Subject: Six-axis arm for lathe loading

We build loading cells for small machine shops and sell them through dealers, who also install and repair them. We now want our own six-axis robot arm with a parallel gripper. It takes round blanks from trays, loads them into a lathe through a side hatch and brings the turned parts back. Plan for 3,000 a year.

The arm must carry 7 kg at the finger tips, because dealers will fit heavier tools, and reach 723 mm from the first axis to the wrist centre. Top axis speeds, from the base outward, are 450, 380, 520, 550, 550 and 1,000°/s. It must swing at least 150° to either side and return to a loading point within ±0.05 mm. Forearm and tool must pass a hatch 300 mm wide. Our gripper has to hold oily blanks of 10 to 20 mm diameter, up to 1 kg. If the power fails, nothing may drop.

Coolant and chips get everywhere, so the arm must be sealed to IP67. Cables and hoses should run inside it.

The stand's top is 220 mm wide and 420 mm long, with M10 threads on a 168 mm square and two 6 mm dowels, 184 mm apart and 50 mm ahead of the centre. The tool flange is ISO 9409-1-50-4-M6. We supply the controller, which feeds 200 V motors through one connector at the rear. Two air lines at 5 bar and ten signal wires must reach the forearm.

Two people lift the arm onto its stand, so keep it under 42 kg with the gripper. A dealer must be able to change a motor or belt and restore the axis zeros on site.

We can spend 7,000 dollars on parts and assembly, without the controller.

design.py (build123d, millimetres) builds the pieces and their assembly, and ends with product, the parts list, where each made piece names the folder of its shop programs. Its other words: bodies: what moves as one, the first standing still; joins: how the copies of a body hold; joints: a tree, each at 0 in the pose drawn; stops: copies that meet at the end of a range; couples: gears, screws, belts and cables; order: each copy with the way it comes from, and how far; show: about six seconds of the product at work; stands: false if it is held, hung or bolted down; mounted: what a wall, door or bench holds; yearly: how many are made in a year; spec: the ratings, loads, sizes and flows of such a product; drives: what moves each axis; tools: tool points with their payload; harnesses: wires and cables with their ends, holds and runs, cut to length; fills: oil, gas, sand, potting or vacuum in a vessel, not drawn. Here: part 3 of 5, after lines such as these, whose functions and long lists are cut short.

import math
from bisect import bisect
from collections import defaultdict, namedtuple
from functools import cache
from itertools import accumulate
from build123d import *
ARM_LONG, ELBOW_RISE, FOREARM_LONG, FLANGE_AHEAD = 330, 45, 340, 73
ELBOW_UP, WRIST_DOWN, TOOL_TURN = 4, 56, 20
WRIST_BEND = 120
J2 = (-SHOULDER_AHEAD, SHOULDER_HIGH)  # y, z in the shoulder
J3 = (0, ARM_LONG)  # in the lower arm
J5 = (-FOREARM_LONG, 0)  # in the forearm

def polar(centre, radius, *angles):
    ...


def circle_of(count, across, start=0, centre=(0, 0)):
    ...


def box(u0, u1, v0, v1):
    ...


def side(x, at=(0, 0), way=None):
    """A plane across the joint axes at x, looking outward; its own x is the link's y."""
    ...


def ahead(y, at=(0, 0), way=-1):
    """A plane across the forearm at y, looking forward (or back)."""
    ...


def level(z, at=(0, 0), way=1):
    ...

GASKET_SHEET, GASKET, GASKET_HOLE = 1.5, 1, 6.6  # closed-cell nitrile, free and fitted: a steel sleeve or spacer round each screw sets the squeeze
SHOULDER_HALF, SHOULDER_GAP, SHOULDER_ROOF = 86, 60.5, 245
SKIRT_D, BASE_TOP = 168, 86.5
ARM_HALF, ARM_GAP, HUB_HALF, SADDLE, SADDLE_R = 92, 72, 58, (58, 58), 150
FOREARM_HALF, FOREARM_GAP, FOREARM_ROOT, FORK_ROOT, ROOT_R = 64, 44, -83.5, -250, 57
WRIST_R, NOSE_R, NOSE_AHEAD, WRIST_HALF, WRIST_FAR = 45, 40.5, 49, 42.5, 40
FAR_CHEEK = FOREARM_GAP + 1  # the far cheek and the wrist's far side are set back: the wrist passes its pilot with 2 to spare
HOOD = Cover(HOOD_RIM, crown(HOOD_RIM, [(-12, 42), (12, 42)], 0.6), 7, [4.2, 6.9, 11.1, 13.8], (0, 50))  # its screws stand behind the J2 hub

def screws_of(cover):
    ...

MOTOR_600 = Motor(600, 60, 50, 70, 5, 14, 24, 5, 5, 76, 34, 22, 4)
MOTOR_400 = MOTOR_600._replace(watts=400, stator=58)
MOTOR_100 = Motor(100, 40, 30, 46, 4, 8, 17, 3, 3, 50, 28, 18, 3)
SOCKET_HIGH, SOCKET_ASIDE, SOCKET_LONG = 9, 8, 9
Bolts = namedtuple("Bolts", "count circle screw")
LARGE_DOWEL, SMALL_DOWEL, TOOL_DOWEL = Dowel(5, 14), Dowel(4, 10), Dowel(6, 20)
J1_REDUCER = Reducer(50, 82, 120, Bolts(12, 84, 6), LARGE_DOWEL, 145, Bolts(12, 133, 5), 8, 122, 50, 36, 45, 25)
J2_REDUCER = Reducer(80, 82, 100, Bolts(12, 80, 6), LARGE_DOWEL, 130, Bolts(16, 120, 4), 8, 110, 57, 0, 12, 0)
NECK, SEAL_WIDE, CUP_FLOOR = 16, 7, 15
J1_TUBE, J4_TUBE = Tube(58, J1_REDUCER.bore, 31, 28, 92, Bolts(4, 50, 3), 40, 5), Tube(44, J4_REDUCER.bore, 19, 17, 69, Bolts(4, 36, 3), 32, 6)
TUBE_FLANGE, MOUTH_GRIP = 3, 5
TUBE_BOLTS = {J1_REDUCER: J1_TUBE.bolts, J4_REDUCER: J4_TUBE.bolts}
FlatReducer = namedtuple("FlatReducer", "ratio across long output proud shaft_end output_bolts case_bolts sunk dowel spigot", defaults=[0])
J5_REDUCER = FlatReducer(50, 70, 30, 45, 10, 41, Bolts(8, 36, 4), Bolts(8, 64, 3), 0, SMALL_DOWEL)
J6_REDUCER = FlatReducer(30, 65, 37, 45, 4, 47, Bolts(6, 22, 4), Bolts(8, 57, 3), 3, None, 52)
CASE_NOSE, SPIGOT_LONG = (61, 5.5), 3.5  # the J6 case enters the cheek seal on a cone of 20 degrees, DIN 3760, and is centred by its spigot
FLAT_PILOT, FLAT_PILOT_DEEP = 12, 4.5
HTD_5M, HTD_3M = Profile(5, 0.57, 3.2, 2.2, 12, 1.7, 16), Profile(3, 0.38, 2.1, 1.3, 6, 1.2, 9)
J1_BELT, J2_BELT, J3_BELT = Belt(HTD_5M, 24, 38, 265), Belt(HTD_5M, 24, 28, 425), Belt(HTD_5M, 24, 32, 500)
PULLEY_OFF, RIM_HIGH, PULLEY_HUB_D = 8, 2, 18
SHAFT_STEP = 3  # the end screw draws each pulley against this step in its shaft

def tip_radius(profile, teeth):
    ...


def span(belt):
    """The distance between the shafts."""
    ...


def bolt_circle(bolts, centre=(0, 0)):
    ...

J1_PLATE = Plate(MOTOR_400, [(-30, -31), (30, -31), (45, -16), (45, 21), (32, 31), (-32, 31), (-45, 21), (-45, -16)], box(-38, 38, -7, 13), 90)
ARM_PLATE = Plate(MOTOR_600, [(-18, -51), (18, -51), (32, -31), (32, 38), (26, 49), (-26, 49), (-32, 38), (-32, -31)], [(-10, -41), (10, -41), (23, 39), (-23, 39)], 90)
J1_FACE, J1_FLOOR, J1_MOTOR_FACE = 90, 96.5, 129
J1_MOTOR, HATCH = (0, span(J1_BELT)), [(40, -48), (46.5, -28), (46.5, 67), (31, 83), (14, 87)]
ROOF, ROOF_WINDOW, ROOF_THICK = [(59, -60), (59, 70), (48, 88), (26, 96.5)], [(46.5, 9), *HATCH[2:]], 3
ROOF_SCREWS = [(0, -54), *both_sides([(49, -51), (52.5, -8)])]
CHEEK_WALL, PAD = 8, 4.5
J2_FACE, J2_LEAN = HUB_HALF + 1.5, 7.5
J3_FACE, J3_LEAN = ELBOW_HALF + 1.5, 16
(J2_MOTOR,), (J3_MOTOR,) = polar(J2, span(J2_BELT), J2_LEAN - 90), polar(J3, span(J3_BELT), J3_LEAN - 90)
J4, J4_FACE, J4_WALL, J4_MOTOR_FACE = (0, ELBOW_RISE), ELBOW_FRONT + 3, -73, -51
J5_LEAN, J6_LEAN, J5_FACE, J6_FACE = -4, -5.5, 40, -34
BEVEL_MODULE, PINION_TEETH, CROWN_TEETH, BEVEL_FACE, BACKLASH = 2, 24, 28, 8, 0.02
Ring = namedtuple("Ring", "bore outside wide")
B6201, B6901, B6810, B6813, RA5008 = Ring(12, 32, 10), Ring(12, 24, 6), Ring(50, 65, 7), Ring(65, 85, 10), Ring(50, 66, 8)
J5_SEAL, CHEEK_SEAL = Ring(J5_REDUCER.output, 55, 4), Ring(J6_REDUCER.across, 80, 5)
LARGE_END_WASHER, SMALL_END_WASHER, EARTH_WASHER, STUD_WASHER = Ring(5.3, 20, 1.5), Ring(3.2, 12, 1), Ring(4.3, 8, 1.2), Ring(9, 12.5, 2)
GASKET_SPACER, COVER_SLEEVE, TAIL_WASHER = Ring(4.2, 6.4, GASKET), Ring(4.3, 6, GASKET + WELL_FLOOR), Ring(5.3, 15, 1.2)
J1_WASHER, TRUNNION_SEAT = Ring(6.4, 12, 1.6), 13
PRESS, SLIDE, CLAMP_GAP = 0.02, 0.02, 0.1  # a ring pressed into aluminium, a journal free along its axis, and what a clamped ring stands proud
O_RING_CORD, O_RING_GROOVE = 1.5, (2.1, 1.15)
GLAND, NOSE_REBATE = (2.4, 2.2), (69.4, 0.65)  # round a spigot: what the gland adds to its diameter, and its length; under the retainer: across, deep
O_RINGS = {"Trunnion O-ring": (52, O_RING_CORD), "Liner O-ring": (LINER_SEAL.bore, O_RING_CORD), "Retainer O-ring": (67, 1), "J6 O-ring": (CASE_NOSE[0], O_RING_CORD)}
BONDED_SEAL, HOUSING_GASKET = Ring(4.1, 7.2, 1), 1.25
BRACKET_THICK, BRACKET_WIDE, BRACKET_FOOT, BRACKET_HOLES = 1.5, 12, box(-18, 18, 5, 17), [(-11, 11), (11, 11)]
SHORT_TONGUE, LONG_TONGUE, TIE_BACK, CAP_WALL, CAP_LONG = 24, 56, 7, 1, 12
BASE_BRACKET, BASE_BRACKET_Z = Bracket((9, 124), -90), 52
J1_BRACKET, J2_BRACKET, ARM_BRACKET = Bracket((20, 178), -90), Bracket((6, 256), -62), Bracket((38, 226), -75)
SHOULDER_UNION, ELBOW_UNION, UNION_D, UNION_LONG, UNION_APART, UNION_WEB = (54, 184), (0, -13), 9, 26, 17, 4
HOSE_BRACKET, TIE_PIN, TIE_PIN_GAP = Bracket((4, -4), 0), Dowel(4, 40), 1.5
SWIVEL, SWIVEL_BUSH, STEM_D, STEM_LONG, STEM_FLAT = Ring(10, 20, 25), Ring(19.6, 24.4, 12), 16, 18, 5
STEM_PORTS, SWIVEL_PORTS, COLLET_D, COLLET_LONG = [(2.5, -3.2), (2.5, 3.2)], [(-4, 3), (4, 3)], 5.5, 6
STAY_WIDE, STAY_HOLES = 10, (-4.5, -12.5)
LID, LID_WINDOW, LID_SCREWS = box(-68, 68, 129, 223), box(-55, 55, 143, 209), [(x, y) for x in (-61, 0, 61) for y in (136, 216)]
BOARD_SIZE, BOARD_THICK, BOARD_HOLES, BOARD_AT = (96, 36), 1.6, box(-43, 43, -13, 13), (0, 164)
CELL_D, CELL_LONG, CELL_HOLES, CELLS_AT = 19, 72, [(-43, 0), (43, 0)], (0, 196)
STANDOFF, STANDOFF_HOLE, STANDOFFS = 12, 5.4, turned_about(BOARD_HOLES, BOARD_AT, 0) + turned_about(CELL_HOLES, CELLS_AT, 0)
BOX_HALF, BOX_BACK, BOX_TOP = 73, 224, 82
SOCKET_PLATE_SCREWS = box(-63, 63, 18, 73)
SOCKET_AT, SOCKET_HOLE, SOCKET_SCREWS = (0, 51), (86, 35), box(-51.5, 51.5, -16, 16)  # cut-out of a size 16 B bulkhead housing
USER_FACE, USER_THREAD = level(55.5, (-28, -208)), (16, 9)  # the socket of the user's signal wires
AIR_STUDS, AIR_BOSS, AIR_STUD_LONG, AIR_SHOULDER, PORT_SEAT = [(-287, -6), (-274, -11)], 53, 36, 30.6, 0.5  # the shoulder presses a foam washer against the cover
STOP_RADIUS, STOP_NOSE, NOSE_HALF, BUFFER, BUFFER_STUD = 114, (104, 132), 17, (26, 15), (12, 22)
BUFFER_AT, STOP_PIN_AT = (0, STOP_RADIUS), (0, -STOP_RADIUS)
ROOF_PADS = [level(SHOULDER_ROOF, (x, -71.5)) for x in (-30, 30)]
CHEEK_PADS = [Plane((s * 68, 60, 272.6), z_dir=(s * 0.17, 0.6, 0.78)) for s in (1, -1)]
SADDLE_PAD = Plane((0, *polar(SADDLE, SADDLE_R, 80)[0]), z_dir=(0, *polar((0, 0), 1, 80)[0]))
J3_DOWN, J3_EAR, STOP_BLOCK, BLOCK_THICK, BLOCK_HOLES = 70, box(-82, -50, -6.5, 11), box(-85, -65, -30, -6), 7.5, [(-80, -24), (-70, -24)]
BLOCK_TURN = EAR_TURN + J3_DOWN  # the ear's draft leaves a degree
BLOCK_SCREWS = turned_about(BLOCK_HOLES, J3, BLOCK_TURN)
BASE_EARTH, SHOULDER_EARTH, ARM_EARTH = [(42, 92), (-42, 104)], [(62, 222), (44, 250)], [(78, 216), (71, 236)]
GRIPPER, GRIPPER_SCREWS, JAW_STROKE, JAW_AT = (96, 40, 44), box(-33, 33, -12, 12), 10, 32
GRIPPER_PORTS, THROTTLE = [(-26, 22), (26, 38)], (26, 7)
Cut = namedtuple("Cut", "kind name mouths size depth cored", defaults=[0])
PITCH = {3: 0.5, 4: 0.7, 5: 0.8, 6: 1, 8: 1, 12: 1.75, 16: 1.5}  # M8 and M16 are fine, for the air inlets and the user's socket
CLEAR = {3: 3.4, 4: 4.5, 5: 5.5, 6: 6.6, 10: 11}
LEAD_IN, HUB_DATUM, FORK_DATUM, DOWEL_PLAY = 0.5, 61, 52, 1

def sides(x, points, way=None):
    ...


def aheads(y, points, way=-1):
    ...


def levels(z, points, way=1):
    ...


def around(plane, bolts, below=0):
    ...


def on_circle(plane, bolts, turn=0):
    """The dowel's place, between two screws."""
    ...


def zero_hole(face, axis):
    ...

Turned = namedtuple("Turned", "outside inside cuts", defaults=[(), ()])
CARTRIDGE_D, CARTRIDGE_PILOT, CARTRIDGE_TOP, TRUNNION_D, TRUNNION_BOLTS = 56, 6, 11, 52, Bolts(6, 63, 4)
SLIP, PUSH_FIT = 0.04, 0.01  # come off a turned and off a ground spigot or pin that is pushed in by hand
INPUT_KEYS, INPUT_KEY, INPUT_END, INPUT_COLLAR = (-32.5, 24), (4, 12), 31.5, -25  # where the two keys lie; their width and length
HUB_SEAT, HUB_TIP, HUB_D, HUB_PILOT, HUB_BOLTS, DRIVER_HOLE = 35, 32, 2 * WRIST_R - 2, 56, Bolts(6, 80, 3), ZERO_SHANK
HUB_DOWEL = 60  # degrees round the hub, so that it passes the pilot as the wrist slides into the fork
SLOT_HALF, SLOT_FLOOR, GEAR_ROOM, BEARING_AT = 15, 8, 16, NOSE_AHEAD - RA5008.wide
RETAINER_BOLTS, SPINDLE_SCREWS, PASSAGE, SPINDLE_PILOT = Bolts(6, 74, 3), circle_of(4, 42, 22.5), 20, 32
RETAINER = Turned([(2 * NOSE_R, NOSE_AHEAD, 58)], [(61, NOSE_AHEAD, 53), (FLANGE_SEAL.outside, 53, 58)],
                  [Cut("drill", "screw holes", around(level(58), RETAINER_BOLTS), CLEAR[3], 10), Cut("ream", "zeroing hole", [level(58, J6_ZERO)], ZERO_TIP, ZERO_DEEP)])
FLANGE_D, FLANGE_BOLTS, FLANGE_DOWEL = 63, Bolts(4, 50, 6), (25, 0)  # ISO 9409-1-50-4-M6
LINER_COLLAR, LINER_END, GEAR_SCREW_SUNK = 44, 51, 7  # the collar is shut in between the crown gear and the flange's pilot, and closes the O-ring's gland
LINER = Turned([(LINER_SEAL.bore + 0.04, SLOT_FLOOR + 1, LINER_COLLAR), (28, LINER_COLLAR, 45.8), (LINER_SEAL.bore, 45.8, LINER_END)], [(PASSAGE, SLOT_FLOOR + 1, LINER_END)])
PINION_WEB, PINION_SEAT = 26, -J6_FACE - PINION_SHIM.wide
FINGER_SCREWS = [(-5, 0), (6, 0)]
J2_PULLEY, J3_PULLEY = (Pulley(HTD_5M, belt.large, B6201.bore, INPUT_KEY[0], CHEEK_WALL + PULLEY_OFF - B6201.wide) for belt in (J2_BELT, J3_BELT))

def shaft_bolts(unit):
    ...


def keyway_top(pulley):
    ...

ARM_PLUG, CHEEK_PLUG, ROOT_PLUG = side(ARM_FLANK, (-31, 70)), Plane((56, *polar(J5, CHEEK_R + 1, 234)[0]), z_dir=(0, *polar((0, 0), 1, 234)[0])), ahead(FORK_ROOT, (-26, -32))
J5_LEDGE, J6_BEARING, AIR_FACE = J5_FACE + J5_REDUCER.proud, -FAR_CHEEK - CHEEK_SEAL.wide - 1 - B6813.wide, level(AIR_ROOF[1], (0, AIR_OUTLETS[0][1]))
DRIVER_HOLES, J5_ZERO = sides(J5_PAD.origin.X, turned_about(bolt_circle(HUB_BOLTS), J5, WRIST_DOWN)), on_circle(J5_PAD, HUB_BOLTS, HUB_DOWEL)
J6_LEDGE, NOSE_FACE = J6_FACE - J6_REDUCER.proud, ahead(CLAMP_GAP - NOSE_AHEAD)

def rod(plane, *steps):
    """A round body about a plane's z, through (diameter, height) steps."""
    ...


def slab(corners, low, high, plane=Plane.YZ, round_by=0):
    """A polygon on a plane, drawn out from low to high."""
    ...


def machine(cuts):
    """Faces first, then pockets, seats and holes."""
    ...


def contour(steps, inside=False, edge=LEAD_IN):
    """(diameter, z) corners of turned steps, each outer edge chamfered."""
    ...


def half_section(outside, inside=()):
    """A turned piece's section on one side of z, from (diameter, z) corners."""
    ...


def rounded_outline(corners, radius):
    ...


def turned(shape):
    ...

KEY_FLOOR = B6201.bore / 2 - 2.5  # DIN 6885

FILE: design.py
CAP_HEAD = {3: (5.5, 2.5), 4: (7, 3), 5: (8.5, 4), 6: (10, 5)}  # across, key
BUTTON_HEAD = {3: (5.7, 2), 4: (7.6, 2.5), 5: (9.5, 3), 6: (10.5, 4)}


def make_screw(d, long, button=False):
    (across, key), high = (BUTTON_HEAD if button else CAP_HEAD)[d], 0.55 * d if button else d
    head = [(across, 0), (across, 0.15 * high), (0.6 * across, high)] if button else [(across, 0), (across, 0.9 * high), (0.9 * across, high)]
    with BuildPart() as screw:
        revolve(half_section([(0.8 * d, -long), (d, 0.1 * d - long), (d, 0), *head]), Axis.Z)
        with BuildSketch(Plane.XY.offset(high)):
            RegularPolygon(key / 2, 6, major_radius=False)
        extrude(amount=-0.55 * high, mode=Mode.SUBTRACT)
    return screw.part


def make_plug():
    with BuildPart() as plug:
        revolve(half_section([(4.8, -6), (6, -5.4), (6, 0)]), Axis.Z)
        with BuildSketch():
            RegularPolygon(1.5, 6, major_radius=False)
        extrude(amount=-2.3, mode=Mode.SUBTRACT)
    return plug.part


def make_ring(outside, inside=()):
    with BuildPart() as ring:
        revolve(half_section(outside, inside), Axis.Z)
    return ring.part


def race(size, play):
    """Where a bearing's rings part: the rolling row is drawn as a rib of the inner ring."""
    low, high = (size.bore + (size.outside - size.bore) * share + 2 * play for share in (0.35, 0.7))
    return [(low, 0), (low, 0.25 * size.wide - play), (high, 0.25 * size.wide - play), (high, 0.75 * size.wide + play), (low, 0.75 * size.wide + play), (low, size.wide)]


def make_inner_ring(size):
    return make_ring(race(size, 0), contour([(size.bore, 0, size.wide)], True, 0.3))


def make_outer_ring(size):
    return make_ring(contour([(size.outside, 0, size.wide)], edge=0.3), race(size, 0.02))


def make_lip_seal(size):
    """z = 0 is the closed side; the lip points into the housing."""
    bore, outside, wide = size
    return make_ring([(outside - 1, -wide), (outside, 0.5 - wide), (outside, 0)],
                     [(outside - 2.4, -wide), (outside - 2.4, -1.2), (bore + 3, -1.2), (bore + 2.4, 0.5 - wide), (bore, 0.5 - wide), (bore, 1.5 - wide), (bore + 1.2, 0)])


def seal_of(unit):
    return Ring(unit.output, unit.seal, SEAL_WIDE)


def taps(mouths, size, depth):
    return [Cut("tap", "", mouths, size, depth)]


def threads(cuts):
    return [{"male": False, "d": cut.size, "pitch": PITCH[cut.size], "from": tuple(mouth.origin), "to": tuple(mouth.offset(-cut.depth).origin)} for cut in cuts for mouth in cut.mouths]


def stud(d, long):
    return [{"male": True, "d": d, "pitch": PITCH[d], "from": (0, 0, 0), "to": (0, 0, -long)}]


def flange_taps(motor):
    return taps(around(Plane.XY, Bolts(4, motor.circle, motor.screw)), motor.screw, 8)


def shaft_tap(motor, end=None):
    return taps([level(end or motor.shaft_long)], motor.end_screw, 2 * motor.end_screw)


def shaft_key(motor, end):
    with BuildSketch(Plane.YZ) as key:
        with Locations((0, end - (motor.shaft_long - PULLEY_OFF) / 2)):
            SlotOverall(motor.shaft_long - PULLEY_OFF - 1, motor.key - 0.02, rotation=90)
    return key.sketch


def make_stator(motor):
    with BuildPart() as stator:
        with BuildSketch() as frame:
            Rectangle(motor.square, motor.square)
            chamfer(frame.vertices(), motor.square / 15)
        extrude(amount=-motor.stator)
        Cylinder(motor.pilot / 2, 2 * (motor.plate - 1))
        add(rod(Plane.XY, (motor.shaft + 0.04, -motor.stator), (motor.shaft + 0.04, 8 - motor.stator), (motor.square / 2 + 1, 8 - motor.stator),
                (motor.square / 2 + 1, -10), (motor.shaft + SHAFT_STEP + 0.04, -10), (motor.shaft + SHAFT_STEP + 0.04, 5)), mode=Mode.SUBTRACT)
        machine(flange_taps(motor))
    return stator.part


def make_rotor(motor):
    """Shaft and key, magnets, brake disc and code disc."""
    brake, code = -motor.stator - motor.brake / 2, -motor.stator - motor.brake - motor.encoder / 2
    with BuildPart() as rotor:
        add(rod(Plane.XY, (motor.shaft, code), (motor.shaft, motor.shaft_long - 1), (motor.shaft - 1, motor.shaft_long - 0.5)))
        add(rod(Plane.XY, (motor.shaft + SHAFT_STEP, -11), (motor.shaft + SHAFT_STEP, PULLEY_OFF)))
        add([rod(Plane.XY, (motor.square * share, low), (motor.square * share, high))
             for share, low, high in ((0.5, 8.05 - motor.stator, -10.05), (0.7, brake - 1.5, brake + 1.5), (0.6, code - 0.5, code + 0.5))])
        extrude(shaft_key(motor, motor.shaft_long), motor.shaft / 2 + 0.4 * motor.key)
        machine(shaft_tap(motor))
    return rotor.part


def motor_end(motor, top, long, aside, mouth, disc):
    """The brake's or the encoder's housing, with its socket, which looks backward."""
    with BuildPart() as end:
        add(rod(level(top), (motor.square - 5, -long), (motor.square - 2, 1.5 - long), (motor.square - 2, 0)))
        with Locations((aside, motor.square / 2 + SOCKET_HIGH, top)):
            Box(2 * SOCKET_ASIDE - 1, SOCKET_HIGH + 9, SOCKET_LONG, align=(Align.CENTER, Align.MAX, Align.MAX))
        with Locations((aside, (motor.square + SOCKET_HIGH) / 2, top - SOCKET_LONG)):
            Box(*mouth, 12.4, mode=Mode.SUBTRACT)
        with Locations((0, 0, top - long / 2)):
            Cylinder(motor.square * 0.37, 4, mode=Mode.SUBTRACT)
        add(rod(level(top), (motor.shaft + 1, -long * disc), (motor.shaft + 1, 0)), mode=Mode.SUBTRACT)
    return end.part


def make_brake(motor):
    return motor_end(motor, -motor.stator, motor.brake, -SOCKET_ASIDE, (10.3, 7.3), 1)


def make_encoder(motor):
    return motor_end(motor, -motor.stator - motor.brake, motor.encoder, SOCKET_ASIDE, (14, 4.9), 0.5)


def output_taps(unit):
    return taps(around(Plane.XY, unit.output_bolts), unit.output_bolts.screw, 9 if isinstance(unit, FlatReducer) else 10.5)


def dowel_hole(unit):
    return [Cut("drill", "", [on_circle(Plane.XY, unit.output_bolts)], unit.dowel.d, unit.dowel.long / 2)] if unit.dowel else []


def make_dowel(size):
    return make_ring(contour([(size.d, 0, size.long)]))


DIAMOND_HEAD, DIAMOND = {LARGE_DOWEL: 6.5, SMALL_DOWEL: 4.5}, {LARGE_DOWEL: (2, 3.75), SMALL_DOWEL: (1.6, 3)}  # the head's length, and the half diagonals of its relief


def make_diamond_pin(size):
    """Its head bears on two lands along y, and is relieved along x."""
    (d, long), head, (across, along) = size, DIAMOND_HEAD[size], DIAMOND[size]
    with BuildPart() as pin:
        revolve(half_section([*contour([(d - SLIP, 0, head)])[:2], (d - SLIP, head), (d + PRESS, head), *contour([(d + PRESS, head, long)])[2:]]), Axis.Z)
        with BuildSketch():
            Circle(d)
            Polygon((across, 0), (0, along), (-across, 0), (0, -along), align=None, mode=Mode.SUBTRACT)
        extrude(amount=head, mode=Mode.SUBTRACT)
    return pin.part


def make_buffer(size, thread):
    """A urethane body on a threaded stud."""
    (across, high), (d, long) = size, thread
    return make_ring([(d, -long), (d, 0), (across, 0), (across, high - 0.5), (across - 1, high)])


PULL_THREAD, BLOCK_TAPS = taps([level(LARGE_DOWEL.long)], 3, 5), taps(sides(BLOCK_THICK, BLOCK_HOLES), 5, BLOCK_THICK)


def make_pull_dowel():
    return turned(Turned([(LARGE_DOWEL.d - PUSH_FIT, 0, LARGE_DOWEL.long)], (), PULL_THREAD))


def make_stop_block():
    with BuildPart() as block:
        extrude(Plane.YZ * rounded_outline(STOP_BLOCK, 1.5), BLOCK_THICK)
        machine(BLOCK_TAPS)
    return block.part


def tube_taps(unit):
    return taps(around(level(-unit.long, way=-1), TUBE_BOLTS[unit]), 3, 3.5) if unit.bore else []


def pulley_taps(unit):
    return taps(around(level(unit.shaft_long), shaft_bolts(unit)), 3, 5) if unit.bore else []


def flexspline_line(unit, play):
    """Cup and crossed-roller row, from the cup's mouth up."""
    cup = unit.cup + 2 * play
    return [(cup, 7 - unit.long - 20 * play), (cup, -22 - play), (cup + 7, -22 - play), (cup + 7, play - 18), (cup, play - 18)]


def make_reducer_case(unit):
    ledge, flange, bore = -NECK - unit.flange_thick, unit.seal - 2, unit.bore or B6901.outside - PRESS / 2
    with BuildPart() as case:
        inside = flexspline_line(unit, 0.02)
        revolve(half_section(contour([(unit.body - SLIP, -unit.long, ledge), (flange, ledge, -NECK)]),
                             [(bore, -unit.long), (bore, inside[0][1]), *inside, (inside[0][0], -NECK)]), Axis.Z)
        machine([Cut("drill", "", around(level(-NECK), unit.case_bolts), CLEAR[unit.case_bolts.screw], unit.flange_thick), *tube_taps(unit)])
    return case.part


def o_ring_of(unit):
    """The bore of the O-ring that seals the flange's face outside its screws."""
    return unit.output_bolts.circle + unit.output_bolts.screw + 2


def make_o_ring(bore, cord=O_RING_CORD):
    with BuildPart() as ring:
        Torus((bore + cord) / 2, cord / 2)
    return ring.part


def make_flexspline(unit):
    outside = flexspline_line(unit, 0)
    (cup, mouth), clear = outside[0], unit.shaft + 0.04
    boss = B6201.outside - 0.4  # holds the 6201's outer ring in the cartridge
    middle = [(clear, -24), (clear, 0)] if unit.bore else [(20, -CUP_FLOOR), (20, -1), (27, -1), (27, -CLAMP_GAP), (boss, -CLAMP_GAP), (boss, -CARTRIDGE_PILOT),
                                                           (CARTRIDGE_D, -CARTRIDGE_PILOT), (CARTRIDGE_D, -LEAD_IN), (CARTRIDGE_D + 2 * LEAD_IN, 0)]
    with BuildPart() as output:
        revolve(half_section([*outside, (cup, 0.5 - NECK), *contour([(unit.output - SLIP, 0.5 - NECK, 0)])], [(cup - 1.6, mouth), (cup - 1.6, middle[0][1]), *middle]), Axis.Z)
        (wide, deep), mean = O_RING_GROOVE, o_ring_of(unit) + O_RING_CORD
        revolve(half_section([(mean + wide, -deep), (mean + wide, 0)], [(mean - wide, -deep), (mean - wide, 0)]), Axis.Z, mode=Mode.SUBTRACT)
        machine(output_taps(unit) + dowel_hole(unit))
    return output.part


def make_wave_generator(unit):
    cam, low = unit.cup - 1.7, 6.65 - unit.long
    with BuildPart() as wave:
        if unit.bore:
            revolve(half_section([(cam, low), (cam, low + 6), (unit.shaft + 8, low + 6), (unit.shaft + 8, -24.05), (unit.shaft, -24.05), (unit.shaft, unit.shaft_long - 0.5),
                                  (unit.shaft - 1, unit.shaft_long)], [(unit.bore, low), (unit.bore, unit.shaft_long)]), Axis.Z)
        else:
            tail = B6901.wide - unit.long
            revolve(half_section([(16, tail), (16, tail + 0.3), (20, tail + 0.3), (20, low + 1), (cam, low + 1), (cam, low + 10), (26, low + 10), (26, INPUT_COLLAR)], contour([(unit.shaft, tail, INPUT_COLLAR)], True)), Axis.Z)
            Box(keyway_top(J2_PULLEY), INPUT_KEY[0], 120, align=(Align.MIN, Align.CENTER, Align.CENTER), mode=Mode.SUBTRACT)
        machine(pulley_taps(unit))
    return wave.part


def flat_line(unit, play):
    d = unit.output - SLIP + 2 * play
    return [(d, 5 - unit.long - 20 * play), (d, -14 - play), (d + 4, -14 - play), (d + 4, play - 11), (d, play - 11)]


def make_flat_case(unit):
    inside, clear, back = flat_line(unit, 0.02), MOTOR_100.shaft + SHAFT_STEP + 0.04, around(level(-unit.long, way=-1), unit.case_bolts)
    outside = contour([(unit.across - SLIDE, -unit.long, -unit.proud)])
    if unit.spigot:
        outside[2:] = [(unit.across - SLIDE, -unit.proud - CASE_NOSE[1]), (CASE_NOSE[0], -unit.proud), (unit.spigot - SLIDE, -unit.proud),
                       *contour([(unit.spigot - SLIDE, -unit.proud, SPIGOT_LONG - unit.proud)])[2:]]
    with BuildPart() as case:
        revolve(half_section(outside, [(clear, -unit.long), (clear, inside[0][1]), *inside, (inside[0][0], outside[-1][1])]), Axis.Z)
        machine([Cut("drill", "", back, CLEAR[3], unit.long)] + [Cut("sink", "", back, 5.8, unit.sunk)] * bool(unit.sunk))
    return case.part


def make_flat_output(unit):
    cup = unit.output - 2
    with BuildPart() as output:
        revolve(half_section([(cup, -13), (cup, 5 - unit.long), *flat_line(unit, 0), *contour([(unit.output - SLIP, -11, 0)])[2:], (FLAT_PILOT + 1, 0), (FLAT_PILOT, -0.5), (FLAT_PILOT, -FLAT_PILOT_DEEP)]), Axis.Z)
        machine(output_taps(unit) + dowel_hole(unit))
    return output.part


def make_flat_input(unit):
    """Drawn with its shaft up, as a motor's."""
    d, step, cam, wall = MOTOR_100.shaft, unit.shaft_end - HTD_3M.face, unit.output - 2.1, unit.long - 4.65
    with BuildPart() as wave:
        add(rod(Plane.XY, (20, 13.05), (20, wall - 6), (cam, wall - 6), (cam, wall - 1), (14, wall - 1), (14, wall), (d + SHAFT_STEP, wall), (d + SHAFT_STEP, step), (d, step), (d, unit.shaft_end - 0.5)))
        extrude(shaft_key(MOTOR_100, unit.shaft_end), d / 2 + 0.4 * MOTOR_100.key)
        machine(shaft_tap(MOTOR_100, unit.shaft_end))
    return wave.part


def make_belt(belt):
    """Its back and cords; the small pulley is at the origin."""
    with BuildPart() as band:
        for more, mode in ((belt.profile.back, Mode.ADD), (0.02, Mode.SUBTRACT)):
            small, large, far = tip_radius(belt.profile, belt.small) + more, tip_radius(belt.profile, belt.large) + more, (span(belt), 0)
            turn = 90 + math.degrees(math.asin((large - small) / far[0]))
            near_arc, far_arc = polar((0, 0), small, turn, 180, -turn), polar(far, large, -turn, 0, turn)
            with BuildSketch():
                with BuildLine():
                    ThreePointArc(*near_arc)
                    Line(near_arc[2], far_arc[0])
                    ThreePointArc(*far_arc)
                    Line(far_arc[2], near_arc[0])
                make_face()
            extrude(amount=belt.profile.belt / 2 - 0.05, both=True, mode=mode)
    return band.part


def make_key():
    with BuildPart() as key:
        with BuildSketch(Plane.YZ):
            SlotOverall(INPUT_KEY[1] - 0.1, INPUT_KEY[0] - 0.02, rotation=90)
        extrude(amount=INPUT_KEY[0])
    return key.part


def make_washer(size):
    return make_ring([(size.outside, 0), (size.outside, size.wide)], [(size.bore, 0), (size.bore, size.wide)])


def make_rubber_plug():
    return make_ring([(DRIVER_HOLE - 0.5, -6), (DRIVER_HOLE + 0.9, -4), (DRIVER_HOLE - 0.5, -3.5), (DRIVER_HOLE + 0.9, -1.5), (DRIVER_HOLE - 0.5, -1), (DRIVER_HOLE - 0.5, 0), (8, 0), (8, 1.5)])


def make_tongue_cap():
    """z = 0 is the tongue's tip."""
    with BuildPart() as cap:
        with BuildSketch(Plane.XY.offset(CAP_WALL)):
            RectangleRounded(BRACKET_WIDE + 2 * CAP_WALL, BRACKET_THICK + 2 * CAP_WALL, CAP_WALL)
        extrude(amount=-CAP_WALL - CAP_LONG)
        Box(BRACKET_WIDE - 0.4, BRACKET_THICK - 0.2, CAP_LONG, align=(Align.CENTER, Align.CENTER, Align.MAX), mode=Mode.SUBTRACT)
    return cap.part


def make_standoff():
    """z = 0 is the end that carries the board."""
    return make_ring([(STANDOFF_HOLE + 0.05, -STANDOFF), (STANDOFF_HOLE + 0.05, 0), (3, 0), (3, -5.5)])


FITTING_HIGH, FITTING_REACH, FITTING_THREAD = 10, 15, 3.5


def make_elbow_fitting(hose):
    with BuildPart() as fitting:
        add(rod(Plane.XY, (5, -FITTING_THREAD), (5, 0), (8, 0), (8, 4), (hose + 5, 4), (hose + 5, FITTING_HIGH + 5.5), (hose + 3, FITTING_HIGH + 6.5)))
        add(rod(side(0, (0, FITTING_HIGH), 1), (hose + 4, 0), (hose + 4, FITTING_REACH)))
        add([rod(Plane.XY, (2.5, -4), (2.5, FITTING_HIGH)), rod(side(0, (0, FITTING_HIGH), 1), (hose, -2), (hose, FITTING_REACH))], mode=Mode.SUBTRACT)
    return fitting.part


def make_straight_fitting():
    return make_ring([(5, -FITTING_THREAD), (5, 0), (8, 0), (8, FITTING_REACH)], [(1.2, -FITTING_THREAD), (1.2, 3), (2, 3), (2, FITTING_REACH)])


def make_throttle():
    return make_ring([(5, -FITTING_THREAD), (5, 0), (8, 0), (8, 5), (10, 5), (10, 11), (8, 12)])


def make_air_inlet():
    return make_ring([(6.8, -14), (6.8, -4), (8, -4), (8, 0), (12, 0), (12, 4), (9, 4), (9, 14)], [(4, -14), (4, -3), (3, -3), (3, 3), (4, 3), (4, 14)])


def make_air_union():
    """Two unions along x on a web; z = 0 is the seat."""
    with BuildPart() as union:
        Box(10, UNION_APART, UNION_WEB, align=(Align.CENTER, Align.CENTER, Align.MIN))
        Hole(CLEAR[4] / 2)
        for y in (-UNION_APART / 2, UNION_APART / 2):
            axis, half = side(0, (y, UNION_D / 2 + 0.2), 1), UNION_LONG / 2
            add(rod(axis, *contour([(UNION_D, -half, half)])))
            add(rod(axis, (4, -half), (4, -1), (3, -1), (3, 1), (4, 1), (4, half)), mode=Mode.SUBTRACT)
    return union.part


STEM_TAPS = taps(sides(-STEM_FLAT, [(0, z) for z in STAY_HOLES]), 3, 5)


def collets(mouths):
    add([rod(mouth, (COLLET_D, 0), (COLLET_D, COLLET_LONG)) for mouth in mouths])
    add([rod(mouth, (2, -3), (2, COLLET_LONG)) for mouth in mouths], mode=Mode.SUBTRACT)


def make_swivel_stem():  # the union's passages and seals are left out
    with BuildPart() as stem:
        revolve(half_section([(STEM_D, -STEM_LONG), (STEM_D, 0), *race(SWIVEL, 0)[:-2]]), Axis.Z)
        add(slab(box(-STEM_D, -STEM_FLAT, -STEM_D, STEM_D), -STEM_LONG, 0, Plane.XY), mode=Mode.SUBTRACT)
        collets(levels(-STEM_LONG, STEM_PORTS, -1))
        machine(STEM_TAPS)
    return stem.part


def make_swivel_housing():
    (neck, _), *rib = race(SWIVEL, 0.02)[:-2]
    with BuildPart() as housing:
        revolve(half_section(contour([(SWIVEL.outside, 0.5, SWIVEL.wide)])), Axis.Z)
        add(rod(Plane.XY, (neck, 0), *rib), mode=Mode.SUBTRACT)
        collets(levels(SWIVEL.wide, SWIVEL_PORTS))
    return housing.part


def make_air_stud():
    return make_ring([(5, -FITTING_THREAD), (5, 0), (9, 0), (9, AIR_SHOULDER - 2), (STUD_WASHER.outside, AIR_SHOULDER - 2), (STUD_WASHER.outside, AIR_SHOULDER), (9, AIR_SHOULDER), (9, AIR_STUD_LONG)],
                     [(2.5, -FITTING_THREAD), (2.5, AIR_STUD_LONG - 5), (5, AIR_STUD_LONG - 5), (5, AIR_STUD_LONG)])


SOCKET_DEEP, SOCKET_FLANGE = 12, box(-57, 57, -21.5, 21.5)


def make_housing_gasket():
    with BuildPart() as sheet:
        with BuildSketch():
            add(rounded_outline(SOCKET_FLANGE, 4))
            RectangleRounded(*SOCKET_HOLE, 3, mode=Mode.SUBTRACT)
            with Locations(*SOCKET_SCREWS):
                Circle(GASKET_HOLE / 2, mode=Mode.SUBTRACT)
        extrude(amount=HOUSING_GASKET)
    return sheet.part


def make_socket():
    with BuildPart() as socket:
        extrude(rounded_outline(SOCKET_FLANGE, 4), 4)
        extrude(rounded_outline(box(-46.5, 46.5, -21, 21), 5), 28)
        with Locations((0, 0, 28)):
            Box(84, 34, 20, mode=Mode.SUBTRACT)
        Box(SOCKET_HOLE[0] - 4, SOCKET_HOLE[1] - 2, 2 * SOCKET_DEEP)
        with Locations(*[(x, y, 23) for x in (-30, 30) for y in (-22, 22)]):
            Box(12, 2, 24)  # latch levers
        with Locations(*SOCKET_SCREWS):
            Hole(CLEAR[4] / 2)
    return socket.part


def make_user_socket():
    """With its sealing cap screwed on."""
    d, long = USER_THREAD
    with BuildPart() as socket:
        revolve(half_section([(d, -long), (d, 0), (15, 0), (15, 13), (13, 14)]), Axis.Z)
        with BuildSketch():
            RegularPolygon(9, 6, major_radius=False)
        extrude(amount=4)
    return socket.part


def make_cell_pack():
    """Two cells end to end, in a case with an ear at each end."""
    with BuildPart() as pack:
        Cylinder(CELL_D / 2, CELL_LONG, rotation=(0, 90, 0))
        with BuildSketch():
            SlotCenterToCenter(math.dist(*CELL_HOLES), 10)
        extrude(amount=BOARD_THICK)
        with Locations(*CELL_HOLES):
            Hole(CLEAR[3] / 2)
    return pack.part


GRIPPER_TAPS = taps(aheads(GRIPPER[1] / 2, [*GRIPPER_PORTS, THROTTLE], 1), 5, 4)
JAW_HIGH, JAW_PINION = 7, 8
JAW_TAPS = taps(levels(JAW_HIGH, FINGER_SCREWS), 4, 6)


def make_gripper_body():
    long, wide, high = GRIPPER
    with BuildPart() as body:
        Box(long, wide, high, align=(Align.CENTER, Align.CENTER, Align.MIN))
        chamfer(body.edges().filter_by(Axis.X), 1.5)
        add([slab(box(-7.05, 7.05, high - 8, high), -long, long), slab(box(-8.05, 8.05, high - 8.05, high - 3), -long, long)], mode=Mode.SUBTRACT)
        with Locations(*[(x, 0, high - 5) for x in (1.95 - long / 2, long / 2 - 1.95)]):
            Box(3.9, 18, 10)  # end stops
        add([slab(box(s * wide / 2 - 2.5, s * wide / 2 + 2.5, 28, 31), -long, long) for s in (1, -1)], mode=Mode.SUBTRACT)  # switch grooves
        machine([Cut("drill", "", levels(high, GRIPPER_SCREWS), CLEAR[4], high), Cut("sink", "", levels(high, GRIPPER_SCREWS), 7.4, high - 22),
                 Cut("drill", "", [level(high - 8)], 4, 6), *GRIPPER_TAPS])
    return body.part


def make_jaw_pinion():
    return make_ring(contour([(3.96, -14, -8), (JAW_PINION - SLIP, -8, -3)]))


def make_jaw():
    with BuildPart() as jaw:
        add([slab(box(-7, 7, -8, JAW_HIGH), -12, 12), slab(box(-8, 8, -8, -3.05), -12, 12), slab(box(JAW_PINION / 2, 8, -8, -3.05), -JAW_AT, -12)])
        machine(JAW_TAPS)
    return jaw.part


# ---------------------------------------------------------------- assembly, step by step
FRAME = {"base": Location(), "shoulder": Location(), "lower arm": Pos(0, *J2)}
FRAME["elbow"] = FRAME["lower arm"] * Pos(0, *J3) * Rot(X=-ELBOW_UP)
FRAME["forearm"] = FRAME["elbow"] * Pos(0, 0, ELBOW_RISE)
FRAME["wrist"] = FRAME["forearm"] * Pos(0, *J5) * Rot(X=WRIST_DOWN)
FRAME["flange"] = FRAME["wrist"] * Rot(X=90) * Rot(Z=-TOOL_TURN)
PLACES, BODIES, JOINS, JOINTS, COUPLES, ORDER, MOTORS = defaultdict(list), defaultdict(list), [], [], [], [], {}
FLIP = Rot(X=180)


def on(link, plane):
    return FRAME[link] * Location(plane)


def point(place, *at):
    return [round(v, 3) for v in (place * Pos(*at)).position] if at else [round(v, 3) for v in place.position]


def heading(place, way=(0, 0, 1)):
    return [round(v, 6) for v in (place * Pos(*way)).position - place.position]


def clocked(plane, up):
    """The same plane with its y toward up."""
    return Plane(plane.origin, Vector(up).cross(plane.z_dir), plane.z_dir)


def pattern(place, points, z=0):
    return [place * Pos(u, v, z) for u, v in points]


def copies(piece, body, *places):
    names = [f"{piece}-{len(PLACES[piece]) + k + 1}" for k in range(len(places))]
    PLACES[piece] += places
    BODIES[body] += names
    return names


def put(steps, names, place, way=(0, 0, 1), travel=60):
    """One step of the order: the copies come in against that way of the place."""
    steps.append({"put": names, "from": heading(place, way), "travel": travel})
    return names[0]


def fit(steps, piece, body, *places, way=(0, 0, 1), travel=60, pressed=None):
    names = copies(piece, body, *places)
    JOINS.extend([name, pressed, "press"] for name in names if pressed)
    return put(steps, names, places[0], way, travel)


def screw(steps, d, long, body, places, button=False):
    return fit(steps, f"{'Button' if button else 'Cap'} screw M{d}x{long}", body, *places, travel=long + 4)


def bench(name):
    """A group that is built aside."""
    ORDER.append({"group": name, "steps": []})
    return ORDER[-1]["steps"]


def hinge(name, fixed, moving, place, limits=None):
    JOINTS.append({"name": name, "type": "hinge", "on": fixed, "moves": moving, "at": point(place), "axis": heading(place), **({"range": limits} if limits else {})})


def bearing(steps, name, place, outer_body, inner_body, housing=None):
    rings = copies(f"{name} outer ring", outer_body, place) + copies(f"{name} inner ring", inner_body, place)
    if housing:
        JOINS.append([rings[0], housing, "press"])
    put(steps, rings, place)


def dowel(steps, size, body, face, bolts, into=None, proud=None, kind="Dowel"):
    """Goes to the floor of its hole, between two screws."""
    fit(steps, f"{kind} {size.d}x{size.long}", body, face * Pos(bolts.circle / 2, 0, (proud or size.long / 2) - size.long), travel=20, pressed=into)


def diamond_pin(steps, unit, body, face, into):
    """A pilot centres the piece on the reducer's flange and this pin clocks it. It is pressed into the bare piece, with its relief along the radius."""
    fit(steps, "Diamond pin {}x{}".format(*unit.dowel), body, face * Pos(unit.output_bolts.circle / 2, 0, -DIAMOND_HEAD[unit.dowel]), way=(0, 0, -1), travel=20, pressed=into)


def sink_reducer(steps, axis, unit, face, case_body, flange_body, housing, ratio, flange=None):
    """A strain wave unit goes into its hub, with its guide tube and lip seal."""
    aside = bench(f"{axis} reducer")
    parts = copies(f"{axis} reducer case", case_body, face) + copies(f"{axis} flexspline", flange_body, flange or face) + copies(f"{axis} wave generator", f"{axis} input", flange or face)
    aside.append({"put": parts})
    if not unit.bore:
        bearing(aside, "6901", face * Pos(Z=B6901.wide - unit.long) * FLIP, case_body, f"{axis} input", parts[0])
    else:
        back = face * Pos(Z=-unit.long)
        fit(aside, f"{axis} guide tube", case_body, back, way=(0, 0, -1), travel=100)
        screw(aside, 3, 6, case_body, pattern(back * FLIP, bolt_circle(TUBE_BOLTS[unit]), TUBE_FLANGE), button=True)
    put(steps, [f"@{axis} reducer"], face, travel=80)
    screw(steps, unit.case_bolts.screw, 16, case_body, pattern(face, bolt_circle(unit.case_bolts), -NECK))
    fit(steps, f"{axis} lip seal", case_body, face * Pos(Z={"J1": BASE_TOP - J1_FACE, "J4": FOREARM_ROOT - J4_FACE}.get(axis, -1.5)), pressed=housing)
    fit(steps, f"{axis} O-ring", flange_body, face * Pos(Z=O_RING_CORD / 2 - O_RING_GROOVE[1]))
    hinge(f"{axis} input", flange_body, f"{axis} input", face)
    COUPLES.append({"follows": f"{axis} input", "drive": axis, "ratio": ratio, "between": [parts[2], parts[ratio < 0]], "unit": True})


def end_screw(steps, body, place, large):
    fit(steps, "Large end washer" if large else "Small end washer", body, place, travel=10)
    screw(steps, *((5, 10) if large else (3, 6)), body, [place * Pos(Z=1.5 if large else 1)], button=True)


def belt_drive(steps, axis, link, motor, plate, plate_name, belt, face, wheel, facing=False):
    """Motor, plate, pulley and belt. A motor that faces the reducer takes its pulley along; the others get it last.
    The plate's slots set the tension. The J1 and J4 belts slip off over the unplugged end of the harness that runs through them."""
    aside, rotor, large = bench(f"{axis} motor"), f"{axis} rotor", motor.square > MOTOR_100.square
    parts = [copies(f"{motor.watts} W {part}", rotor if part == "rotor" else link, face)[0] for part in ("stator", "rotor", "brake", "encoder")]
    aside.append({"put": parts})
    fit(aside, plate_name, link, face)
    screw(aside, motor.screw, 2 * motor.screw, link, pattern(face, circle_of(4, motor.circle, 45), motor.plate), button=True)
    pulley_name, tip = "Large motor pulley" if large else "Small motor pulley", face * Pos(Z=motor.shaft_long)
    middle = Plane(face * Pos(Z=(PULLEY_OFF + motor.shaft_long) / 2))
    toward = middle.to_local_coords(PLACES[wheel.rpartition("-")[0]][int(wheel.rpartition("-")[2]) - 1].position)
    band = Location(middle) * Rot(Z=math.degrees(math.atan2(toward.Y, toward.X)))
    if facing:
        pulley = fit(aside, pulley_name, rotor, face * Pos(Z=PULLEY_OFF))
        end_screw(aside, rotor, tip, large)
        fit(steps, f"{axis} belt", link, band, way=(0, 0, -1), travel=330 if large else 150)
        steps.append({"put": [f"@{axis} motor"], "path": [heading(band, way) for way in ((0, 0, PULLEY_OFF - motor.shaft_long - 4), (4, 0 if large else 3, 0), (0, 0, -160))]})
        screw(steps, motor.screw, 2 * motor.screw + 2, link, [place * FLIP for place in pattern(face, plate.slots)])
    else:
        put(steps, [f"@{axis} motor"], face, travel=170)
        screw(steps, motor.screw, 2 * motor.screw + 2, link, pattern(face, plate.slots, motor.plate), button=True)
        fit(steps, f"{axis} belt", link, band, travel=30)
        pulley = fit(steps, pulley_name, rotor, tip * FLIP, way=(0, 0, -1), travel=30)
        end_screw(steps, rotor, tip, large)
    hinge(rotor, link, rotor, face)
    COUPLES.append({"follows": rotor, "drive": f"{axis} input", "between": [pulley, wheel], "belt": f"{axis} belt-1"})
    MOTORS[axis] = (motor, face, parts)


def close_fork(steps, axis, link, x, centre, unit, shaft, cartridge, casting):
    """Cartridge and trunnion enter the hub through the cheeks; the input shaft's tail screw goes in through the trunnion."""
    face, far, turning = on(link, side(x, centre)), on(link, side(-x - CHEEK_WALL, centre)), f"{axis} input"
    aside, tail = bench(f"{axis} cartridge"), face * Pos(Z=-unit.long) * FLIP
    fit(aside, shaft, turning, face)
    bearing(aside, "6201", face, link, turning)
    fit(aside, cartridge, link, face)
    fit(aside, "Key", turning, *(face * Pos(KEY_FLOOR, 0, z) for z in INPUT_KEYS), way=(1, 0, 0), travel=10)
    dowel(steps, unit.dowel, link, face, unit.output_bolts, kind="Pull dowel")  # pushed in, shut in by the cartridge, and drawn by its thread before the hub leaves the fork
    put(steps, [f"@{axis} cartridge"], face, travel=90)
    screw(steps, unit.output_bolts.screw, 20, link, pattern(face, bolt_circle(unit.output_bolts), CARTRIDGE_TOP))
    fit(steps, "Trunnion O-ring", link, far * Pos(Z=-GLAND[1] / 2))
    fit(steps, "Trunnion", link, far)
    screw(steps, 4, 10, link, pattern(far, bolt_circle(TRUNNION_BOLTS), 4), button=True)
    fit(steps, "Tail washer", turning, tail, travel=130)
    fit(steps, "Button screw M5x10", turning, tail * Pos(Z=TAIL_WASHER.wide), travel=130)
    fit(steps, "Rubber plug", link, on(link, zero_hole(x, centre)), travel=30, pressed=casting)
    wheel = fit(steps, f"{axis} pulley", turning, face * Pos(Z=CHEEK_WALL + PULLEY_OFF))
    end_screw(steps, turning, face * Pos(Z=CHEEK_WALL + MOTOR_600.shaft_long), True)
    return wheel


def earth_screw(steps, name, link, seat, turn, long=8):
    """The serrated washer bites the bare seat, and one lug lies on it; the wire leaves so many degrees from the seat's x."""
    seat = on(link, seat) * Rot(Z=turn)
    washer, under_lug = fit(steps, "Earth washer", link, seat, travel=20), seat * Pos(Z=EARTH_WASHER.wide)
    screw(steps, 4, long, link, [under_lug * Pos(Z=LUG)], button=True)
    EARTHS[name] = washer, under_lug


def air_union(steps, link, seat, long):
    UNIONS[link] = fit(steps, "Air union", link, seat), seat
    return screw(steps, 4, long, link, [seat * Pos(Z=UNION_WEB)], button=True)


def trunnion_bearing(steps, hub, fork, housing, half):
    mouth = on(hub, side(-half))
    bearing(steps, "6810", mouth * Pos(Z=-TRUNNION_SEAT), hub, fork, housing)
    fit(steps, "Trunnion seal", hub, mouth, pressed=housing)


def tie_bracket(steps, link, wall, bracket, inward=False, tongue=SHORT_TONGUE):
    """A bracket on its wall; gives its copy, and the middle of its tongue's tip."""
    (foot,) = polar(bracket.at, 1, bracket.angle + 90)
    seat = on(link, clocked(wall(bracket.at), wall(foot).origin - wall(bracket.at).origin))
    place = seat * Pos(Z=BRACKET_THICK) * Rot(Y=180) if inward else seat
    tip, group = place * Pos(0, BRACKET_THICK / 2, tongue), f"padded bracket {len(PLACES['Tongue cap']) + 1}"
    aside = bench(group)
    name = fit(aside, "Cable bracket" if tongue == SHORT_TONGUE else "Long cable bracket", link, place)
    fit(aside, "Tongue cap", link, tip, travel=20, pressed=name)
    put(steps, ["@" + group], seat, travel=70 if inward else 12)
    screw(steps, 4, 8, link, pattern(seat, BRACKET_HOLES, BRACKET_THICK), button=True)
    return name, tip


def lid(piece, gasket_name, cover, link, plane, other_hand=False):
    face = on(link, plane)
    fit(ORDER, gasket_name, link, face * Pos(Z=GASKET_SHEET) * FLIP if other_hand else face, way=(0, 0, -1 if other_hand else 1), travel=45)
    aside, wells = bench(f"{piece} with sleeves"), [(u, -v if other_hand else v) for u, v in screws_of(cover)]
    shell = fit(aside, piece, link, face * Pos(Z=GASKET))
    fit(aside, "Cover sleeve", link, *pattern(face, wells), way=(0, 0, -1), travel=10, pressed=shell)
    put(ORDER, [f"@{piece} with sleeves"], face, travel=200 if cover is HOOD else 45)
    screw(ORDER, 4, 16 if cover is HOOD else 12, link, pattern(face, wells, COVER_SLEEVE.wide), button=cover is HOOD)


def down(lean):
    return (0, *polar((0, 0), 1, lean - 90)[0])


hinge("J1", "base", "shoulder", Pos(Z=J1_FACE), [-170, 170])
hinge("J2", "shoulder", "lower arm", on("shoulder", side(0, J2, 1)), [-80, 135])
hinge("J3", "lower arm", "elbow", on("lower arm", side(0, J3, 1)), [ELBOW_UP - 190, ELBOW_UP + J3_DOWN])
hinge("J4", "elbow", "forearm", on("forearm", ahead(J4_FACE, way=1)), [-190, 190])
hinge("J5", "forearm", "wrist", on("forearm", side(0, J5, 1)), [-WRIST_BEND - WRIST_DOWN, WRIST_BEND - WRIST_DOWN])
hinge("J6", "wrist", "flange", FRAME["flange"] * Pos(Z=BEARING_AT), [TOOL_TURN - 360, TOOL_TURN + 360])
TIES, EARTHS, UNIONS, LAID, LUG = {}, {}, {}, {}, 0.8  # LAID: the copy after which each harness goes in
SHOULDER_PADS, ARM_PADS = (-face - CHEEK_WALL - PAD for face in (J2_FACE, J3_FACE))

# Base and J1
ORDER.append({"put": copies("Base", "base", Location())})

sink_reducer(ORDER, "J1", J1_REDUCER, Pos(Z=J1_FACE), "base", "shoulder", "Base-1", -J1_REDUCER.ratio - 1)
fit(ORDER, "Stop buffer", "base", Pos(*BUFFER_AT, BASE_TOP))
TIES["base"] = tie_bracket(ORDER, "base", lambda at: level(BASE_BRACKET_Z, at, -1), BASE_BRACKET)
BACK, TOP = Location(Plane((0, BOX_BACK, 0), (-1, 0, 0), (0, 1, 0))), Pos(Z=BASE_TOP)
for name, seat, holes in (("Socket gasket", BACK, SOCKET_PLATE_SCREWS), ("Lid gasket", TOP, LID_SCREWS)):
    fit(ORDER, name, "base", seat)
    fit(ORDER, "Gasket spacer", "base", *pattern(seat, holes))

# Shoulder
turret = bench("shoulder")
fit(turret, "Shoulder", "shoulder", Location())
fit(turret, "Stop pin", "shoulder", Pos(*STOP_PIN_AT, STOP_NOSE[0]), way=(0, 0, -1), pressed="Shoulder-1")
diamond_pin(turret, J1_REDUCER, "shoulder", Pos(Z=J1_FACE), "Shoulder-1")
fit(turret, "Tall stop pad", "shoulder", *map(Location, ROOF_PADS), travel=15)
for seat in CHEEK_PADS:
    fit(turret, "Stop pad", "shoulder", Location(seat), travel=15)
put(ORDER, ["@shoulder"], Location())
fit(ORDER, "Washer M6", "shoulder", *pattern(Pos(Z=J1_FLOOR), bolt_circle(J1_REDUCER.output_bolts)), travel=20)
screw(ORDER, 6, 16, "shoulder", pattern(Pos(Z=J1_FLOOR), bolt_circle(J1_REDUCER.output_bolts), J1_WASHER.wide))
J1_WHEEL = Pos(Z=J1_MOTOR_FACE - MOTOR_600.shaft_long)
fit(ORDER, "J1 pulley", "J1 input", J1_WHEEL, travel=330)
screw(ORDER, 3, 10, "J1 input", pattern(J1_WHEEL, bolt_circle(shaft_bolts(J1_REDUCER)), HTD_5M.face))
fit(ORDER, "J1 bell mouth", "base", Pos(Z=J1_FACE - J1_REDUCER.long + J1_TUBE.long), travel=330, pressed="J1 guide tube-1")
belt_drive(ORDER, "J1", "shoulder", MOTOR_400, J1_PLATE, "J1 motor plate", J1_BELT, Location(level(J1_MOTOR_FACE, J1_MOTOR, -1)), "J1 pulley-1", facing=True)
TIES["J1"], TIES["J2"] = (tie_bracket(ORDER, "shoulder", lambda at: side(SHOULDER_PADS, at), bracket, bracket == J1_BRACKET) for bracket in (J1_BRACKET, J2_BRACKET))
LAID["Base"] = air_union(ORDER, "shoulder", Location(side(SHOULDER_PADS, SHOULDER_UNION)) * Rot(Z=-90), 10)
for name, at in zip(("base earth", "base bond"), BASE_EARTH):
    earth_screw(ORDER, name, "base", level(BASE_BRACKET_Z, at, -1), -90)
earth_screw(ORDER, "shoulder earth", "shoulder", side(SHOULDER_PADS, SHOULDER_EARTH[0]), 180)
ROOF_SEAT = Pos(Z=SHOULDER_ROOF)
fit(ORDER, "Roof gasket", "shoulder", ROOF_SEAT, travel=200)
fit(ORDER, "Gasket spacer", "shoulder", *pattern(ROOF_SEAT, ROOF_SCREWS + screws_of(HOOD)))
fit(ORDER, "Roof plate", "shoulder", ROOF_SEAT * Pos(Z=GASKET), travel=200)
screw(ORDER, 4, 12, "shoulder", pattern(ROOF_SEAT, ROOF_SCREWS, GASKET + ROOF_THICK), button=True)
lid("Motor hood", "Hood gasket", HOOD, "shoulder", level(SHOULDER_ROOF + GASKET + ROOF_THICK))  # in service it comes off with the lower arm leaning forward

# Lower arm and J2
arm = bench("lower arm")
fit(arm, "Lower arm", "lower arm", FRAME["lower arm"])
fit(arm, "Plug", "lower arm", on("lower arm", ARM_PLUG.offset(-0.5)), travel=10)
fit(arm, "Stop pad", "lower arm", on("lower arm", SADDLE_PAD), travel=15)
fit(arm, "Stop block", "lower arm", FRAME["lower arm"] * Pos(ARM_GAP - BLOCK_THICK, *J3) * Rot(X=BLOCK_TURN), way=(-1, 0, 0), travel=20)
screw(arm, 5, 12, "lower arm", [on("lower arm", seat) for seat in sides(J3_FACE + CHEEK_WALL, BLOCK_SCREWS)], button=True)
sink_reducer(arm, "J2", J2_REDUCER, on("lower arm", side(J2_FACE)), "lower arm", "shoulder", "Lower arm-1", J2_REDUCER.ratio + 1)
trunnion_bearing(arm, "lower arm", "shoulder", "Lower arm-1", HUB_HALF)
TIES["arm"] = tie_bracket(arm, "lower arm", lambda at: side(ARM_PADS, at), ARM_BRACKET)
INTO_FORK = [[-0.8, 0, 0], [0, 0, 160]]  # lowered clear of the cheek, then drawn onto the O-ring
ORDER.append({"put": ["@lower arm"], "path": INTO_FORK})
wheel = close_fork(ORDER, "J2", "shoulder", J2_FACE, J2, J2_REDUCER, "Input shaft", "Bearing cartridge", "Shoulder-1")
belt_drive(ORDER, "J2", "shoulder", MOTOR_600, ARM_PLATE, "Arm motor plate", J2_BELT, on("shoulder", clocked(side(J2_FACE + CHEEK_WALL, J2_MOTOR), down(J2_LEAN))), wheel)

# Wrist and J6
SPINDLE, NOSE = FRAME["flange"], on("wrist", ahead(0))
TOOL = SPINDLE * Pos(Z=FLANGE_AHEAD)
pinned = bench("tool flange")
fit(pinned, "Tool flange", "flange", SPINDLE)
fit(pinned, "Dowel", "flange", TOOL * Pos(*FLANGE_DOWEL, -7), pressed="Tool flange-1")
spindle = bench("spindle")
fit(spindle, "Crown gear", "flange", SPINDLE)
fit(spindle, "Wrist liner", "flange", SPINDLE, pressed="Crown gear-1")
bearing(spindle, "Crossed roller", NOSE * Pos(Z=BEARING_AT), "wrist", "flange")
fit(spindle, "Bearing retainer", "wrist", NOSE)
fit(spindle, "Flange seal", "wrist", NOSE * Pos(Z=RETAINER.outside[0][2]), pressed="Bearing retainer-1")
fit(spindle, "Liner O-ring", "flange", SPINDLE * Pos(Z=LINER.outside[2][1] + O_RING_CORD / 2 + 0.5))
put(spindle, ["@tool flange"], SPINDLE)
fit(spindle, "Bonded seal", "flange", *pattern(SPINDLE, SPINDLE_SCREWS, FLANGE_AHEAD - GEAR_SCREW_SUNK), travel=15)
screw(spindle, 4, 25, "flange", pattern(SPINDLE, SPINDLE_SCREWS, FLANGE_AHEAD - GEAR_SCREW_SUNK + BONDED_SEAL.wide))
PINION = on("wrist", side(0, way=-1)) * Rot(Z=(180 + TOOL_TURN * CROWN_TEETH) / PINION_TEETH)
J6_OUTPUT, J6_CASE = PINION * Pos(Z=-J6_FACE) * FLIP, on("wrist", side(J6_FACE))
gear = bench("J6 reducer")
gear.append({"put": copies("J6 reducer case", "wrist", J6_CASE * FLIP) + copies("J6 flexspline", "J6 pinion", J6_OUTPUT) + copies("J6 wave generator", "J6 input", on("forearm", side(J6_FACE, J5)))})
fit(gear, "Pinion shim", "J6 pinion", J6_OUTPUT)
fit(gear, "Bevel pinion", "J6 pinion", PINION, way=(0, 0, -1))
screw(gear, 4, 16, "J6 pinion", pattern(J6_OUTPUT, bolt_circle(J6_REDUCER.output_bolts), -J6_FACE - PINION_WEB))
wrist = bench("wrist")
fit(wrist, "Wrist body", "wrist", FRAME["wrist"])
fit(wrist, "Tie pin", "wrist", on("wrist", side(TIE_PIN_GAP - SLOT_HALF, way=1)), pressed="Wrist body-1")
fit(wrist, "Liner seal", "wrist", NOSE * Pos(Z=GEAR_ROOM), pressed="Wrist body-1")
fit(wrist, "J6 O-ring", "wrist", on("wrist", side(J6_LEDGE - O_RING_CORD / 2)))
fit(wrist, "Retainer O-ring", "wrist", on("wrist", NOSE_FACE.offset(O_RINGS["Retainer O-ring"][1] / 2 - NOSE_REBATE[1])))
put(wrist, ["@spindle"], NOSE)
screw(wrist, 3, 16, "wrist", pattern(NOSE, bolt_circle(RETAINER_BOLTS), RETAINER.outside[0][2]))
dowel(wrist, SMALL_DOWEL, "wrist", on("wrist", side(HUB_SEAT)) * Rot(Z=HUB_DOWEL), HUB_BOLTS, "Wrist body-1", HUB_SEAT - HUB_TIP)
hinge("J6 pinion", "wrist", "J6 pinion", J6_CASE)
hinge("J6 input", "wrist", "J6 input", J6_CASE)
COUPLES += [{"follows": "J6 pinion", "drive": "J6", "ratio": -CROWN_TEETH / PINION_TEETH, "between": ["Bevel pinion-1", "Crown gear-1"]},
            {"follows": "J6 input", "drive": "J6 pinion", "ratio": -J6_REDUCER.ratio, "between": ["J6 wave generator-1", "J6 flexspline-1"], "unit": True}]

# Forearm and J5
J5_CASE, HUB = on("forearm", side(J5_FACE, J5)), on("wrist", side(0, way=1))
J5_OUTPUT = HUB * Pos(Z=J5_FACE) * FLIP
hub = bench("tilt hub")
fit(hub, "Tilt hub", "wrist", HUB)
diamond_pin(hub, J5_REDUCER, "wrist", J5_OUTPUT, "Tilt hub-1")
fore = bench("forearm")
fit(fore, "Forearm", "forearm", FRAME["forearm"])
for mouth in (CHEEK_PLUG, ROOT_PLUG):
    fit(fore, "Plug", "forearm", on("forearm", mouth), travel=10)
TIES["fork"] = tie_bracket(fore, "forearm", lambda at: ahead(FORK_ROOT, at), HOSE_BRACKET)
fit(fore, "J5 lip seal", "forearm", on("forearm", side(J5_LEDGE - J5_SEAL.wide - 0.5, J5, -1)), way=(0, 0, -1), pressed="Forearm-1")
put(fore, copies("J5 reducer case", "forearm", J5_CASE * FLIP) + copies("J5 flexspline", "wrist", J5_OUTPUT) + copies("J5 wave generator", "J5 input", J5_CASE), J5_CASE)
screw(fore, 3, 25, "forearm", pattern(J5_CASE, bolt_circle(J5_REDUCER.case_bolts), J5_REDUCER.long))
fore.append({"put": ["@tilt hub"], "path": [[-5, 0, 0], heading(FRAME["forearm"], (0, -120, 0))]})
screw(fore, 4, 12, "wrist", pattern(HUB * Pos(Z=HUB_TIP + 4) * FLIP, bolt_circle(J5_REDUCER.output_bolts)))
fore.append({"put": ["@wrist"], "path": [[HUB_TIP - HUB_SEAT - 0.2, 0, 0], heading(NOSE, (0, 0, 130))]})
screw(fore, 3, 10, "wrist", pattern(HUB, bolt_circle(HUB_BOLTS), WRIST_HALF - 3.2))
fit(fore, "Rubber plug", "forearm", *(on("forearm", mouth) for mouth in (*DRIVER_HOLES, J5_ZERO)), travel=30, pressed="Forearm-1")
fit(fore, "Cheek seal", "forearm", on("forearm", side(-FAR_CHEEK - 0.5, J5, 1)), way=(0, 0, -1), pressed="Forearm-1")
put(fore, ["@J6 reducer"], J6_CASE)
screw(fore, 3, 35, "wrist", pattern(J6_CASE, bolt_circle(J6_REDUCER.case_bolts), J6_REDUCER.long - J6_REDUCER.sunk))
bearing(fore, "6813", on("forearm", side(J6_BEARING + B6813.wide, J5)), "forearm", "wrist", "Forearm-1")  # last, once the seal's lip has been seen to lie right
